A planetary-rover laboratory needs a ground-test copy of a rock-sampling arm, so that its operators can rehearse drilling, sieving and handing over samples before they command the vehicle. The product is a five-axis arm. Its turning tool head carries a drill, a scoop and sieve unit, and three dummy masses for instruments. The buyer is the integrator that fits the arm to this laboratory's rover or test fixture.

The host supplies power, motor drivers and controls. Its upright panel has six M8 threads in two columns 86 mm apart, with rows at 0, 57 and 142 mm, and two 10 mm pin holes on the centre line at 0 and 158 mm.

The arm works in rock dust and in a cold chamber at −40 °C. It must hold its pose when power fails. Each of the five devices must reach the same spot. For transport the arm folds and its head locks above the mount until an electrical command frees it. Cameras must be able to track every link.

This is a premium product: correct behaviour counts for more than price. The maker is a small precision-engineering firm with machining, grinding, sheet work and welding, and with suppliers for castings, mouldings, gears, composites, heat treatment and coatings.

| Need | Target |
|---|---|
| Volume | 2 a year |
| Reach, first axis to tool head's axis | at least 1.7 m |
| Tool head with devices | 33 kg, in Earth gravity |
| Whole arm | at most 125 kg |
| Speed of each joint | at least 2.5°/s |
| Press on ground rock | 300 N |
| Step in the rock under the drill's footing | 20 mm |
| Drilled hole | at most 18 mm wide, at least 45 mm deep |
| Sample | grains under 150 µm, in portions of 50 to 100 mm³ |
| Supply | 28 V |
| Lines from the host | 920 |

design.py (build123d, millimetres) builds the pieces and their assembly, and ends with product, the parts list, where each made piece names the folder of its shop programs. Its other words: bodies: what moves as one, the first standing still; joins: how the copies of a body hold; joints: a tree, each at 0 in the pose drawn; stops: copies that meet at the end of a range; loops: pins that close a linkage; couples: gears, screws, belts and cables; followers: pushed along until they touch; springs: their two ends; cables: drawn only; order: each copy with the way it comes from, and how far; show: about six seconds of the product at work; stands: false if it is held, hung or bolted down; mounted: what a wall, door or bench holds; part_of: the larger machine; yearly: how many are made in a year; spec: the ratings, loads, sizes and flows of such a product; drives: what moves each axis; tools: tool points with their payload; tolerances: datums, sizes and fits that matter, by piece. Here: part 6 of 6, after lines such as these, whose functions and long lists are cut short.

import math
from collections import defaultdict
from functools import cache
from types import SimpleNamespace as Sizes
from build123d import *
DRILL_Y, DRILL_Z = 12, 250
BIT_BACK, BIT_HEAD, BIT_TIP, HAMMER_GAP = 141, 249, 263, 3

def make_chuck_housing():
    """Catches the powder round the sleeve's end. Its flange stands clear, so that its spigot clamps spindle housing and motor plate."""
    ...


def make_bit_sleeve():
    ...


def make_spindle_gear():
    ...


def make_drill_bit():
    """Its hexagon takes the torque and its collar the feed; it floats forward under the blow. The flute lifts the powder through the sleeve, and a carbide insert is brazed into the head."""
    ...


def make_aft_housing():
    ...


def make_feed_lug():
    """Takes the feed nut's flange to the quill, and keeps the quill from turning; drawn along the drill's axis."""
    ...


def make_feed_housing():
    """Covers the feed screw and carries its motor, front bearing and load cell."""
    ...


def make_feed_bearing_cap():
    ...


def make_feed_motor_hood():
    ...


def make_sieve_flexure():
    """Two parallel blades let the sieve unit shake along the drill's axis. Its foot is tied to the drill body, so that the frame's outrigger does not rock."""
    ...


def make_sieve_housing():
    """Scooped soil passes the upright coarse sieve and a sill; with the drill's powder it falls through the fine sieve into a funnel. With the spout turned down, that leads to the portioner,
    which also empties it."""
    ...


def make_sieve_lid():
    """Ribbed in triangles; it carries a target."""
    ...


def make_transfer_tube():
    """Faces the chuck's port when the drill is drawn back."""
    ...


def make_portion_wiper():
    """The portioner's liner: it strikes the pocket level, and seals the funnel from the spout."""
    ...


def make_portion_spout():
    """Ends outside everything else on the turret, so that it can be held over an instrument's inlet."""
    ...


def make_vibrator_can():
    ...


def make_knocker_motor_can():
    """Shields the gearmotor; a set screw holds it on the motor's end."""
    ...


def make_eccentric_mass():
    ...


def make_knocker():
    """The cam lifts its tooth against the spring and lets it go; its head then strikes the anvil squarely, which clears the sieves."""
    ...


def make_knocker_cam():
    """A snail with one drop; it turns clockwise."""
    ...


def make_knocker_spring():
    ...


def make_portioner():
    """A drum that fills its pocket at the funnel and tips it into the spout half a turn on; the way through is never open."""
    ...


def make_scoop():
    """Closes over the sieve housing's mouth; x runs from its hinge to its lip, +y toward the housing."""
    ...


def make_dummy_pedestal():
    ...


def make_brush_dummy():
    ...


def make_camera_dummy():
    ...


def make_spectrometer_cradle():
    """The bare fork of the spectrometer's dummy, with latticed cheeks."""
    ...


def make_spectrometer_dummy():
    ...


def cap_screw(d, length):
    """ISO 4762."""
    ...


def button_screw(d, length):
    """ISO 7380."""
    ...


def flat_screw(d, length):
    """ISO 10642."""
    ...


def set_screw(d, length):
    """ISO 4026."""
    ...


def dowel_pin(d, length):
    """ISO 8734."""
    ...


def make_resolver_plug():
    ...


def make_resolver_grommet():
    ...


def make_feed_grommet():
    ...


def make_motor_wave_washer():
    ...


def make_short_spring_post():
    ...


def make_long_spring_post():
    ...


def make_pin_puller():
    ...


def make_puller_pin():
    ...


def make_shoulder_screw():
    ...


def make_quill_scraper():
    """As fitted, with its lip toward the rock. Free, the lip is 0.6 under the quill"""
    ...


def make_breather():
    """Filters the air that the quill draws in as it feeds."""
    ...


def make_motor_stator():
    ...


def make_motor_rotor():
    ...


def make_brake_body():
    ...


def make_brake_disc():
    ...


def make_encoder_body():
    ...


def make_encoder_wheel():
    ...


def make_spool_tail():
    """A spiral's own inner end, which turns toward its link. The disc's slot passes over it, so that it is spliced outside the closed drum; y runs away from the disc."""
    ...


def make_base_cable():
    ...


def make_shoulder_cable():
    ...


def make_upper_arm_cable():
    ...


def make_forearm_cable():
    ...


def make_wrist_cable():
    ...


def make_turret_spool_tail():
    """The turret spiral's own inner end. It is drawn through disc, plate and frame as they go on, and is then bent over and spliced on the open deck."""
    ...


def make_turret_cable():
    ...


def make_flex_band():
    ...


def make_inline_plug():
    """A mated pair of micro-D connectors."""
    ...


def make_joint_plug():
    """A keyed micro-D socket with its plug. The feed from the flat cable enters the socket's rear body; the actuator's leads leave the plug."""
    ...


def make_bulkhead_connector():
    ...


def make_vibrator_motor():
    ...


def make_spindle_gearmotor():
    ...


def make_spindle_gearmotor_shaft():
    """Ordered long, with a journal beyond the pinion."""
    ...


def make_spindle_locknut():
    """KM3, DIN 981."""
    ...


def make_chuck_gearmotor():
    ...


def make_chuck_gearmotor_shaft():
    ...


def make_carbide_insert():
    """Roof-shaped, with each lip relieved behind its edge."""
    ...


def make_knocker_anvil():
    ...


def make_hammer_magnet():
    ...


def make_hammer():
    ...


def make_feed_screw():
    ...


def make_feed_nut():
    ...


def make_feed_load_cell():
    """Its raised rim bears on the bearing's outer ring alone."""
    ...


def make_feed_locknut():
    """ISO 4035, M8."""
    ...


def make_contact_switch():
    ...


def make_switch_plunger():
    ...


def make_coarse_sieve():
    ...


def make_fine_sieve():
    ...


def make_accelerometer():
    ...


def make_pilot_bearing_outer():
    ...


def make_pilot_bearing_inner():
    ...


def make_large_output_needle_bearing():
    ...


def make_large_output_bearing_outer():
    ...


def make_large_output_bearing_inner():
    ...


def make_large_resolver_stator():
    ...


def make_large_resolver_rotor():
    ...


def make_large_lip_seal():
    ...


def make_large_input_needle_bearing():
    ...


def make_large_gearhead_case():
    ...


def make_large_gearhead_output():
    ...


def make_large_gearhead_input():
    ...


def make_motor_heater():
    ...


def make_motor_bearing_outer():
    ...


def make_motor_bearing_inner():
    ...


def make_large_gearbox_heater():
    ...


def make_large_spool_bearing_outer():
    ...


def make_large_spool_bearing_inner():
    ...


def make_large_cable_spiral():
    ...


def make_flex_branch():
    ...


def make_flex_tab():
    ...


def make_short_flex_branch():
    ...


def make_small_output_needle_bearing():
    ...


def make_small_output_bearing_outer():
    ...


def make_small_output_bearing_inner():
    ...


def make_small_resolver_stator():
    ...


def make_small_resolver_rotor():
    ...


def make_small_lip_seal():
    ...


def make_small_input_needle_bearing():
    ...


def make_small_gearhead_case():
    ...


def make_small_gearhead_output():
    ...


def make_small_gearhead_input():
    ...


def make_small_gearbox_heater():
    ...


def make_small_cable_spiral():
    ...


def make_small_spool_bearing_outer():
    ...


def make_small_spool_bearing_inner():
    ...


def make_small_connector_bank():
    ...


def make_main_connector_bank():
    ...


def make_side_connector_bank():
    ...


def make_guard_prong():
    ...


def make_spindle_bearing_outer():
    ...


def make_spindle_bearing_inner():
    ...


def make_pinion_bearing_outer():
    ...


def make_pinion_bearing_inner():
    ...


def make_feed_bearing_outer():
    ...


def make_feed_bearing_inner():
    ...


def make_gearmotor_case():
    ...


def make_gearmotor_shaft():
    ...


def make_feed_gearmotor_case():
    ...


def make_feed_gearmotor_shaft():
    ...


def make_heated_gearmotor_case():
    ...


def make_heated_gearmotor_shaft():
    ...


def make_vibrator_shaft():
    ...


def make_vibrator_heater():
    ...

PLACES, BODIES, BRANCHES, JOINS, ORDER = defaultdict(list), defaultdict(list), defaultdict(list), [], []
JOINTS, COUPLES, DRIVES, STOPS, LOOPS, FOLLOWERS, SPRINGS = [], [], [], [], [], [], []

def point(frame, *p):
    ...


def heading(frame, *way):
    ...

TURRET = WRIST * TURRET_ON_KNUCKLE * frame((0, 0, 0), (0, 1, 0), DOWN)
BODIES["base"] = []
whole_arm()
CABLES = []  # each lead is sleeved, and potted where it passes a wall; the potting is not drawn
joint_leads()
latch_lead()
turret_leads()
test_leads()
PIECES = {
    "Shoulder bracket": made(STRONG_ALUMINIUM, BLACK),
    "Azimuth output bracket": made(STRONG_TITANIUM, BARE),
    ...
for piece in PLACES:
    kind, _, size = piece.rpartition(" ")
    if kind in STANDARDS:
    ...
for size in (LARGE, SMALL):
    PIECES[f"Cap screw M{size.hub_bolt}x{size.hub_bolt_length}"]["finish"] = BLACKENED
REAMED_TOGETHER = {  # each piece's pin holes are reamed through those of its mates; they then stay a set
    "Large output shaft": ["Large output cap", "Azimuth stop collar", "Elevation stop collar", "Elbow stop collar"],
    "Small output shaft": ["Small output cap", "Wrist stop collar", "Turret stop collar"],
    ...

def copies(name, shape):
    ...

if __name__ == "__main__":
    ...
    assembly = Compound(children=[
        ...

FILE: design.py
        *copies("Spindle gear", make_spindle_gear()),  # Spindle gear
        *copies("Chuck housing", make_chuck_housing()),  # Chuck housing
        *copies("Bit sleeve", make_bit_sleeve()),  # Bit sleeve
        *copies("Drill bit", make_drill_bit()),  # Drill bit
        *copies("Feed lug", make_feed_lug()),  # Feed lug
        *copies("Feed housing", make_feed_housing()),  # Feed housing
        *copies("Feed bearing cap", make_feed_bearing_cap()),  # Feed bearing cap
        *copies("Feed motor hood", make_feed_motor_hood()),  # Feed motor hood
        *copies("Aft housing", make_aft_housing()),  # Aft housing
        *copies("Sieve housing", make_sieve_housing()),  # Sieve housing
        *copies("Sieve flexure", make_sieve_flexure()),  # Sieve flexure
        *copies("Knocker", make_knocker()),  # Knocker
        *copies("Knocker cam", make_knocker_cam()),  # Knocker cam
        *copies("Knocker spring", make_knocker_spring()),  # Knocker spring
        *copies("Scoop", make_scoop()),  # Scoop
        *copies("Portioner", make_portioner()),  # Portioner
        *copies("Eccentric mass", make_eccentric_mass()),  # Eccentric mass
        *copies("Vibrator can", make_vibrator_can()),  # Vibrator can
        *copies("Knocker motor can", make_knocker_motor_can()),  # Knocker motor can
        *copies("Portion wiper", make_portion_wiper()),  # Portion wiper
        *copies("Portion spout", make_portion_spout()),  # Portion spout
        *copies("Transfer tube", make_transfer_tube()),  # Transfer tube
        *copies("Sieve lid", make_sieve_lid()),  # Sieve lid
        *copies("Dummy pedestal", make_dummy_pedestal()),  # Dummy pedestal
        *copies("Brush dummy", make_brush_dummy()),  # Brush dummy
        *copies("Camera dummy", make_camera_dummy()),  # Camera dummy
        *copies("Spectrometer cradle", make_spectrometer_cradle()),  # Spectrometer cradle
        *copies("Spectrometer dummy", make_spectrometer_dummy()),  # Spectrometer dummy
        *copies("Pilot bearing outer", make_pilot_bearing_outer()),  # Pilot bearing outer
        *copies("Pilot bearing inner", make_pilot_bearing_inner()),  # Pilot bearing inner
        *copies("Large output needle bearing", make_large_output_needle_bearing()),  # Large output needle bearing
        *copies("Large output bearing outer", make_large_output_bearing_outer()),  # Large output bearing outer
        *copies("Large output bearing inner", make_large_output_bearing_inner()),  # Large output bearing inner
        *copies("Large resolver stator", make_large_resolver_stator()),  # Large resolver stator
        *copies("Large resolver rotor", make_large_resolver_rotor()),  # Large resolver rotor
        *copies("Resolver plug", make_resolver_plug()),  # Resolver plug
        *copies("Resolver grommet", make_resolver_grommet()),  # Resolver grommet
        *copies("Feed grommet", make_feed_grommet()),  # Feed grommet
        *copies("Motor wave washer", make_motor_wave_washer()),  # Motor wave washer
        *copies("Short spring post", make_short_spring_post()),  # Short spring post
        *copies("Long spring post", make_long_spring_post()),  # Long spring post
        *copies("Pin puller", make_pin_puller()),  # Pin puller
        *copies("Puller pin", make_puller_pin()),  # Puller pin
        *copies("Shoulder screw", make_shoulder_screw()),  # Shoulder screw
        *copies("Large lip seal", make_large_lip_seal()),  # Large lip seal
        *copies("Large input needle bearing", make_large_input_needle_bearing()),  # Large input needle bearing
        *copies("Large gearhead case", make_large_gearhead_case()),  # Large gearhead case
        *copies("Large gearhead output", make_large_gearhead_output()),  # Large gearhead output
        *copies("Large gearhead input", make_large_gearhead_input()),  # Large gearhead input
        *copies("Motor stator", make_motor_stator()),  # Motor stator
        *copies("Motor heater", make_motor_heater()),  # Motor heater
        *copies("Motor rotor", make_motor_rotor()),  # Motor rotor
        *copies("Motor bearing outer", make_motor_bearing_outer()),  # Motor bearing outer
        *copies("Motor bearing inner", make_motor_bearing_inner()),  # Motor bearing inner
        *copies("Brake body", make_brake_body()),  # Brake body
        *copies("Brake disc", make_brake_disc()),  # Brake disc
        *copies("Encoder body", make_encoder_body()),  # Encoder body
        *copies("Encoder wheel", make_encoder_wheel()),  # Encoder wheel
        *copies("Large gearbox heater", make_large_gearbox_heater()),  # Large gearbox heater
        *copies("Large spool bearing outer", make_large_spool_bearing_outer()),  # Large spool bearing outer
        *copies("Large spool bearing inner", make_large_spool_bearing_inner()),  # Large spool bearing inner
        *copies("Large cable spiral", make_large_cable_spiral()),  # Large cable spiral
        *copies("Shoulder cable", make_shoulder_cable()),  # Shoulder cable
        *copies("Joint plug", make_joint_plug()),  # Joint plug
        *copies("Bulkhead connector", make_bulkhead_connector()),  # Bulkhead connector
        *copies("Base cable", make_base_cable()),  # Base cable
        *copies("Spool tail", make_spool_tail()),  # Spool tail
        *copies("Turret spool tail", make_turret_spool_tail()),  # Turret spool tail
        *copies("Flex branch", make_flex_branch()),  # Flex branch
        *copies("Inline plug", make_inline_plug()),  # Inline plug
        *copies("Flex tab", make_flex_tab()),  # Flex tab
        *copies("Short flex branch", make_short_flex_branch()),  # Short flex branch
        *copies("Flex band", make_flex_band()),  # Flex band
        *copies("Small output needle bearing", make_small_output_needle_bearing()),  # Small output needle bearing
        *copies("Small output bearing outer", make_small_output_bearing_outer()),  # Small output bearing outer
        *copies("Small output bearing inner", make_small_output_bearing_inner()),  # Small output bearing inner
        *copies("Small resolver stator", make_small_resolver_stator()),  # Small resolver stator
        *copies("Small resolver rotor", make_small_resolver_rotor()),  # Small resolver rotor
        *copies("Small lip seal", make_small_lip_seal()),  # Small lip seal
        *copies("Small input needle bearing", make_small_input_needle_bearing()),  # Small input needle bearing
        *copies("Small gearhead case", make_small_gearhead_case()),  # Small gearhead case
        *copies("Small gearhead output", make_small_gearhead_output()),  # Small gearhead output
        *copies("Small gearhead input", make_small_gearhead_input()),  # Small gearhead input
        *copies("Small gearbox heater", make_small_gearbox_heater()),  # Small gearbox heater
        *copies("Small cable spiral", make_small_cable_spiral()),  # Small cable spiral
        *copies("Forearm cable", make_forearm_cable()),  # Forearm cable
        *copies("Upper arm cable", make_upper_arm_cable()),  # Upper arm cable
        *copies("Small spool bearing outer", make_small_spool_bearing_outer()),  # Small spool bearing outer
        *copies("Small spool bearing inner", make_small_spool_bearing_inner()),  # Small spool bearing inner
        *copies("Wrist cable", make_wrist_cable()),  # Wrist cable
        *copies("Small connector bank", make_small_connector_bank()),  # Small connector bank
        *copies("Turret cable", make_turret_cable()),  # Turret cable
        *copies("Main connector bank", make_main_connector_bank()),  # Main connector bank
        *copies("Side connector bank", make_side_connector_bank()),  # Side connector bank
        *copies("Contact switch", make_contact_switch()),  # Contact switch
        *copies("Switch plunger", make_switch_plunger()),  # Switch plunger
        *copies("Guard prong", make_guard_prong()),  # Guard prong
        *copies("Quill scraper", make_quill_scraper()),  # Quill scraper
        *copies("Breather", make_breather()),  # Breather
        *copies("Hammer magnet", make_hammer_magnet()),  # Hammer magnet
        *copies("Hammer", make_hammer()),  # Hammer
        *copies("Spindle gearmotor", make_spindle_gearmotor()),  # Spindle gearmotor
        *copies("Spindle gearmotor shaft", make_spindle_gearmotor_shaft()),  # Spindle gearmotor shaft
        *copies("Spindle bearing outer", make_spindle_bearing_outer()),  # Spindle bearing outer
        *copies("Spindle bearing inner", make_spindle_bearing_inner()),  # Spindle bearing inner
        *copies("Pinion bearing outer", make_pinion_bearing_outer()),  # Pinion bearing outer
        *copies("Pinion bearing inner", make_pinion_bearing_inner()),  # Pinion bearing inner
        *copies("Feed screw", make_feed_screw()),  # Feed screw
        *copies("Feed nut", make_feed_nut()),  # Feed nut
        *copies("Feed load cell", make_feed_load_cell()),  # Feed load cell
        *copies("Feed gearmotor case", make_feed_gearmotor_case()),  # Feed gearmotor case
        *copies("Feed gearmotor shaft", make_feed_gearmotor_shaft()),  # Feed gearmotor shaft
        *copies("Spindle locknut", make_spindle_locknut()),  # Spindle locknut
        *copies("Chuck gearmotor", make_chuck_gearmotor()),  # Chuck gearmotor
        *copies("Chuck gearmotor shaft", make_chuck_gearmotor_shaft()),  # Chuck gearmotor shaft
        *copies("Carbide insert", make_carbide_insert()),  # Carbide insert
        *copies("Knocker anvil", make_knocker_anvil()),  # Knocker anvil
        *copies("Feed bearing outer", make_feed_bearing_outer()),  # Feed bearing outer
        *copies("Feed bearing inner", make_feed_bearing_inner()),  # Feed bearing inner
        *copies("Feed locknut", make_feed_locknut()),  # Feed locknut
        *copies("Gearmotor case", make_gearmotor_case()),  # Gearmotor case
        *copies("Gearmotor shaft", make_gearmotor_shaft()),  # Gearmotor shaft
        *copies("Heated gearmotor case", make_heated_gearmotor_case()),  # Heated gearmotor case
        *copies("Heated gearmotor shaft", make_heated_gearmotor_shaft()),  # Heated gearmotor shaft
        *copies("Vibrator motor", make_vibrator_motor()),  # Vibrator motor
        *copies("Vibrator shaft", make_vibrator_shaft()),  # Vibrator shaft
        *copies("Vibrator heater", make_vibrator_heater()),  # Vibrator heater
        *copies("Coarse sieve", make_coarse_sieve()),  # Coarse sieve
        *copies("Fine sieve", make_fine_sieve()),  # Fine sieve
        *copies("Accelerometer", make_accelerometer()),  # Accelerometer
        *copies("Hardened pin 10x24", dowel_pin(10, 24)),  # Hardened pin 10x24
        *copies("Panel bolt M8x25", cap_screw(8, 25)),  # Panel bolt M8x25
        *copies("Panel bolt M8x40", cap_screw(8, 40)),  # Panel bolt M8x40
        *copies("Cap screw M8x40", cap_screw(8, 40)),  # Cap screw M8x40
        *copies("Cap screw M6x20", cap_screw(6, 20)),  # Cap screw M6x20
        *copies("Hardened pin 12x45", dowel_pin(12, 45)),  # Hardened pin 12x45
        *copies("Hardened pin 5x24", dowel_pin(5, 24)),  # Hardened pin 5x24

        *copies("Hardened pin 2x6", dowel_pin(2, 6)),  # Hardened pin 2x6
        *copies("Hardened pin 6x36", dowel_pin(6, 36)),  # Hardened pin 6x36
        *copies("Cap screw M5x25", cap_screw(5, 25)),  # Cap screw M5x25
        *copies("Flat screw M3x8", flat_screw(3, 8)),  # Flat screw M3x8
        *copies("Hardened pin 6x14", dowel_pin(6, 14)),  # Hardened pin 6x14
        *copies("Flat screw M4x12", flat_screw(4, 12)),  # Flat screw M4x12
        *copies("Hardened pin 12x26", dowel_pin(12, 26)),  # Hardened pin 12x26
        *copies("Cap screw M4x10", cap_screw(4, 10)),  # Cap screw M4x10
        *copies("Cap screw M3x55", cap_screw(3, 55)),  # Cap screw M3x55
        *copies("Cap screw M2.5x12", cap_screw(2.5, 12)),  # Cap screw M2.5x12
        *copies("Cap screw M4x16", cap_screw(4, 16)),  # Cap screw M4x16
        *copies("Cap screw M5x20", cap_screw(5, 20)),  # Cap screw M5x20
        *copies("Cap screw M4x45", cap_screw(4, 45)),  # Cap screw M4x45
        *copies("Hardened pin 8x16", dowel_pin(8, 16)),  # Hardened pin 8x16
        *copies("Button screw M3x5", button_screw(3, 5)),  # Button screw M3x5
        *copies("Cap screw M4x30", cap_screw(4, 30)),  # Cap screw M4x30
        *copies("Cap screw M3x5", cap_screw(3, 5)),  # Cap screw M3x5
        *copies("Cap screw M8x110", cap_screw(8, 110)),  # Cap screw M8x110
        *copies("Cap screw M4x12", cap_screw(4, 12)),  # Cap screw M4x12
        *copies("Cap screw M6x25", cap_screw(6, 25)),  # Cap screw M6x25
        *copies("Cap screw M5x16", cap_screw(5, 16)),  # Cap screw M5x16
        *copies("Cap screw M6x40", cap_screw(6, 40)),  # Cap screw M6x40
        *copies("Hardened pin 4x16", dowel_pin(4, 16)),  # Hardened pin 4x16
        *copies("Button screw M4x8", button_screw(4, 8)),  # Button screw M4x8
        *copies("Cap screw M3x6", cap_screw(3, 6)),  # Cap screw M3x6
        *copies("Hardened pin 8x40", dowel_pin(8, 40)),  # Hardened pin 8x40
        *copies("Hardened pin 4x14", dowel_pin(4, 14)),  # Hardened pin 4x14
        *copies("Flat screw M3x12", flat_screw(3, 12)),  # Flat screw M3x12
        *copies("Hardened pin 8x24", dowel_pin(8, 24)),  # Hardened pin 8x24
        *copies("Cap screw M3x16", cap_screw(3, 16)),  # Cap screw M3x16
        *copies("Hardened pin 4x20", dowel_pin(4, 20)),  # Hardened pin 4x20
        *copies("Cap screw M4x35", cap_screw(4, 35)),  # Cap screw M4x35
        *copies("Button screw M3x6", button_screw(3, 6)),  # Button screw M3x6
        *copies("Button screw M3x8", button_screw(3, 8)),  # Button screw M3x8
        *copies("Cap screw M5x100", cap_screw(5, 100)),  # Cap screw M5x100
        *copies("Flat screw M6x16", flat_screw(6, 16)),  # Flat screw M6x16
        *copies("Flat screw M6x20", flat_screw(6, 20)),  # Flat screw M6x20
        *copies("Button screw M4x14", button_screw(4, 14)),  # Button screw M4x14
        *copies("Button screw M3x16", button_screw(3, 16)),  # Button screw M3x16
        *copies("Flat screw M5x16", flat_screw(5, 16)),  # Flat screw M5x16
        *copies("Hardened pin 5x16", dowel_pin(5, 16)),  # Hardened pin 5x16
        *copies("Set screw M4x6", set_screw(4, 6)),  # Set screw M4x6
        *copies("Cap screw M3x10", cap_screw(3, 10)),  # Cap screw M3x10
        *copies("Cap screw M3x8", cap_screw(3, 8)),  # Cap screw M3x8
        *copies("Cap screw M3x20", cap_screw(3, 20)),  # Cap screw M3x20
        *copies("Cap screw M4x14", cap_screw(4, 14)),  # Cap screw M4x14
        *copies("Cap screw M4x20", cap_screw(4, 20)),  # Cap screw M4x20
        *copies("Cap screw M5x12", cap_screw(5, 12)),  # Cap screw M5x12
        *copies("Cap screw M6x16", cap_screw(6, 16)),  # Cap screw M6x16
        *copies("Set screw M3x4", set_screw(3, 4)),  # Set screw M3x4
        *copies("Button screw M3x10", button_screw(3, 10)),  # Button screw M3x10
        *copies("Cap screw M6x70", cap_screw(6, 70)),  # Cap screw M6x70
        *copies("Cap screw M6x55", cap_screw(6, 55)),  # Cap screw M6x55
    ])

product = {
    "name": "Five-axis rover sampling arm",
    "yearly": 2,
    "pieces": PIECES,
    "bodies": dict(BODIES),
    "joins": JOINS,
    "joints": JOINTS,
    "couples": COUPLES,
    "loops": LOOPS,
    "followers": FOLLOWERS,
    "springs": SPRINGS,
    "stops": STOPS,
    "drives": DRIVES,
    "tools": [{"on": "Drill bit-1", "at": point(TURRET, BIT_TIP, DRILL_Y, DRILL_Z), "payload_kg": 0.1}],  # the turret is the arm's load; the bit takes only its sample
    # The drivers and each rail's fuse stand in the rover; every rail comes through the bulkhead connector and the flat cable (3 A a trace), and ends in a keyed micro-D plug.
    # Motor rail, 28 V bus (32.8 V at most), 5 A peak a motor, two traces a phase: a main and a backup three-phase driver for each joint; one driver each for feed, spindle, hammer, chuck, scoop, portioner, knocker and vibrator.
    # Brake rail, 28 V, 0.3 A a coil: two coils a brake, each with its own low-side output.
    # Heater rail, 28 V, 0.8 A at most: motor and gearbox heaters, each behind its thermostat; their Pt1000 sensors go to analogue inputs.
    # Sensor rail, 5 V, 0.4 A: encoders to the drivers' commutation inputs, the two contact switches to digital inputs, the feed's load cell to a bridge input (through the feed motor's harness). Resolvers: 7 V at 10 kHz from the resolver converters.
    # The stop button on the test desk drops the motor and brake rails together, so the brakes close. The red leads take the accelerometers (24 V, 4 mA) to the test recorder.
    # The latch's pin puller takes a pulse of 2 A from the brake rail, through a reversing output and its own lead from the bulkhead connector.
    # Joint motors, brakes, encoders, resolvers and heaters: flat cable, branch and inline plug (elbow, wrist) or a tab of the cable, feed, panel flex (azimuth, elevation), joint plug, orange leads. Turret devices: flat cable, connector banks, yellow harnesses.
    "cables": CABLES,
    "order": ORDER,
    "tolerances": {"together": [[piece, mate] for piece, mates in REAMED_TOGETHER.items() for mate in mates]},
    "show": [
        {"move": {"azimuth": -35, "elevation": 40, "elbow": -6, "wrist": -68, "turret": -90}, "seconds": 1.7},
        {"move": {"rocker": 6, "stabiliser 1": -2, "stabiliser 2": -2}, "seconds": 0.3},
        {"move": {"feed": 94, "spindle": 1080}, "seconds": 1.1, "steady": True},
        {"move": {"rocker": 0, "stabiliser 1": 0, "stabiliser 2": 0, "feed": 0, "scoop": -70}, "seconds": 0.5},
        {"move": {"azimuth": 20, "elevation": 0, "elbow": 15, "wrist": -40, "turret": 80, "scoop": 0}, "seconds": 1.5},
        {"move": {"wrist": -7, "turret": 0, "vibrator": 1440, "knocker cam": 360}, "seconds": 0.9, "steady": True},
        {"move": {"portioner": 180}, "seconds": 0.4},
    ],
    "stands": False,
    "mounted": ["Shoulder bracket-1"],
    "part_of": "Mars rover, or its test fixture",
    "spec": {"grams": 100000, "volts": 28,  # 67 kg of arm and 33 kg of turret; 300 N of drill preload
             "loads": [{"on": f"Stabiliser-{k}", "newtons": 150, "way": heading(TURRET, -1, 0, 0)} for k in (1, 2)]},
}
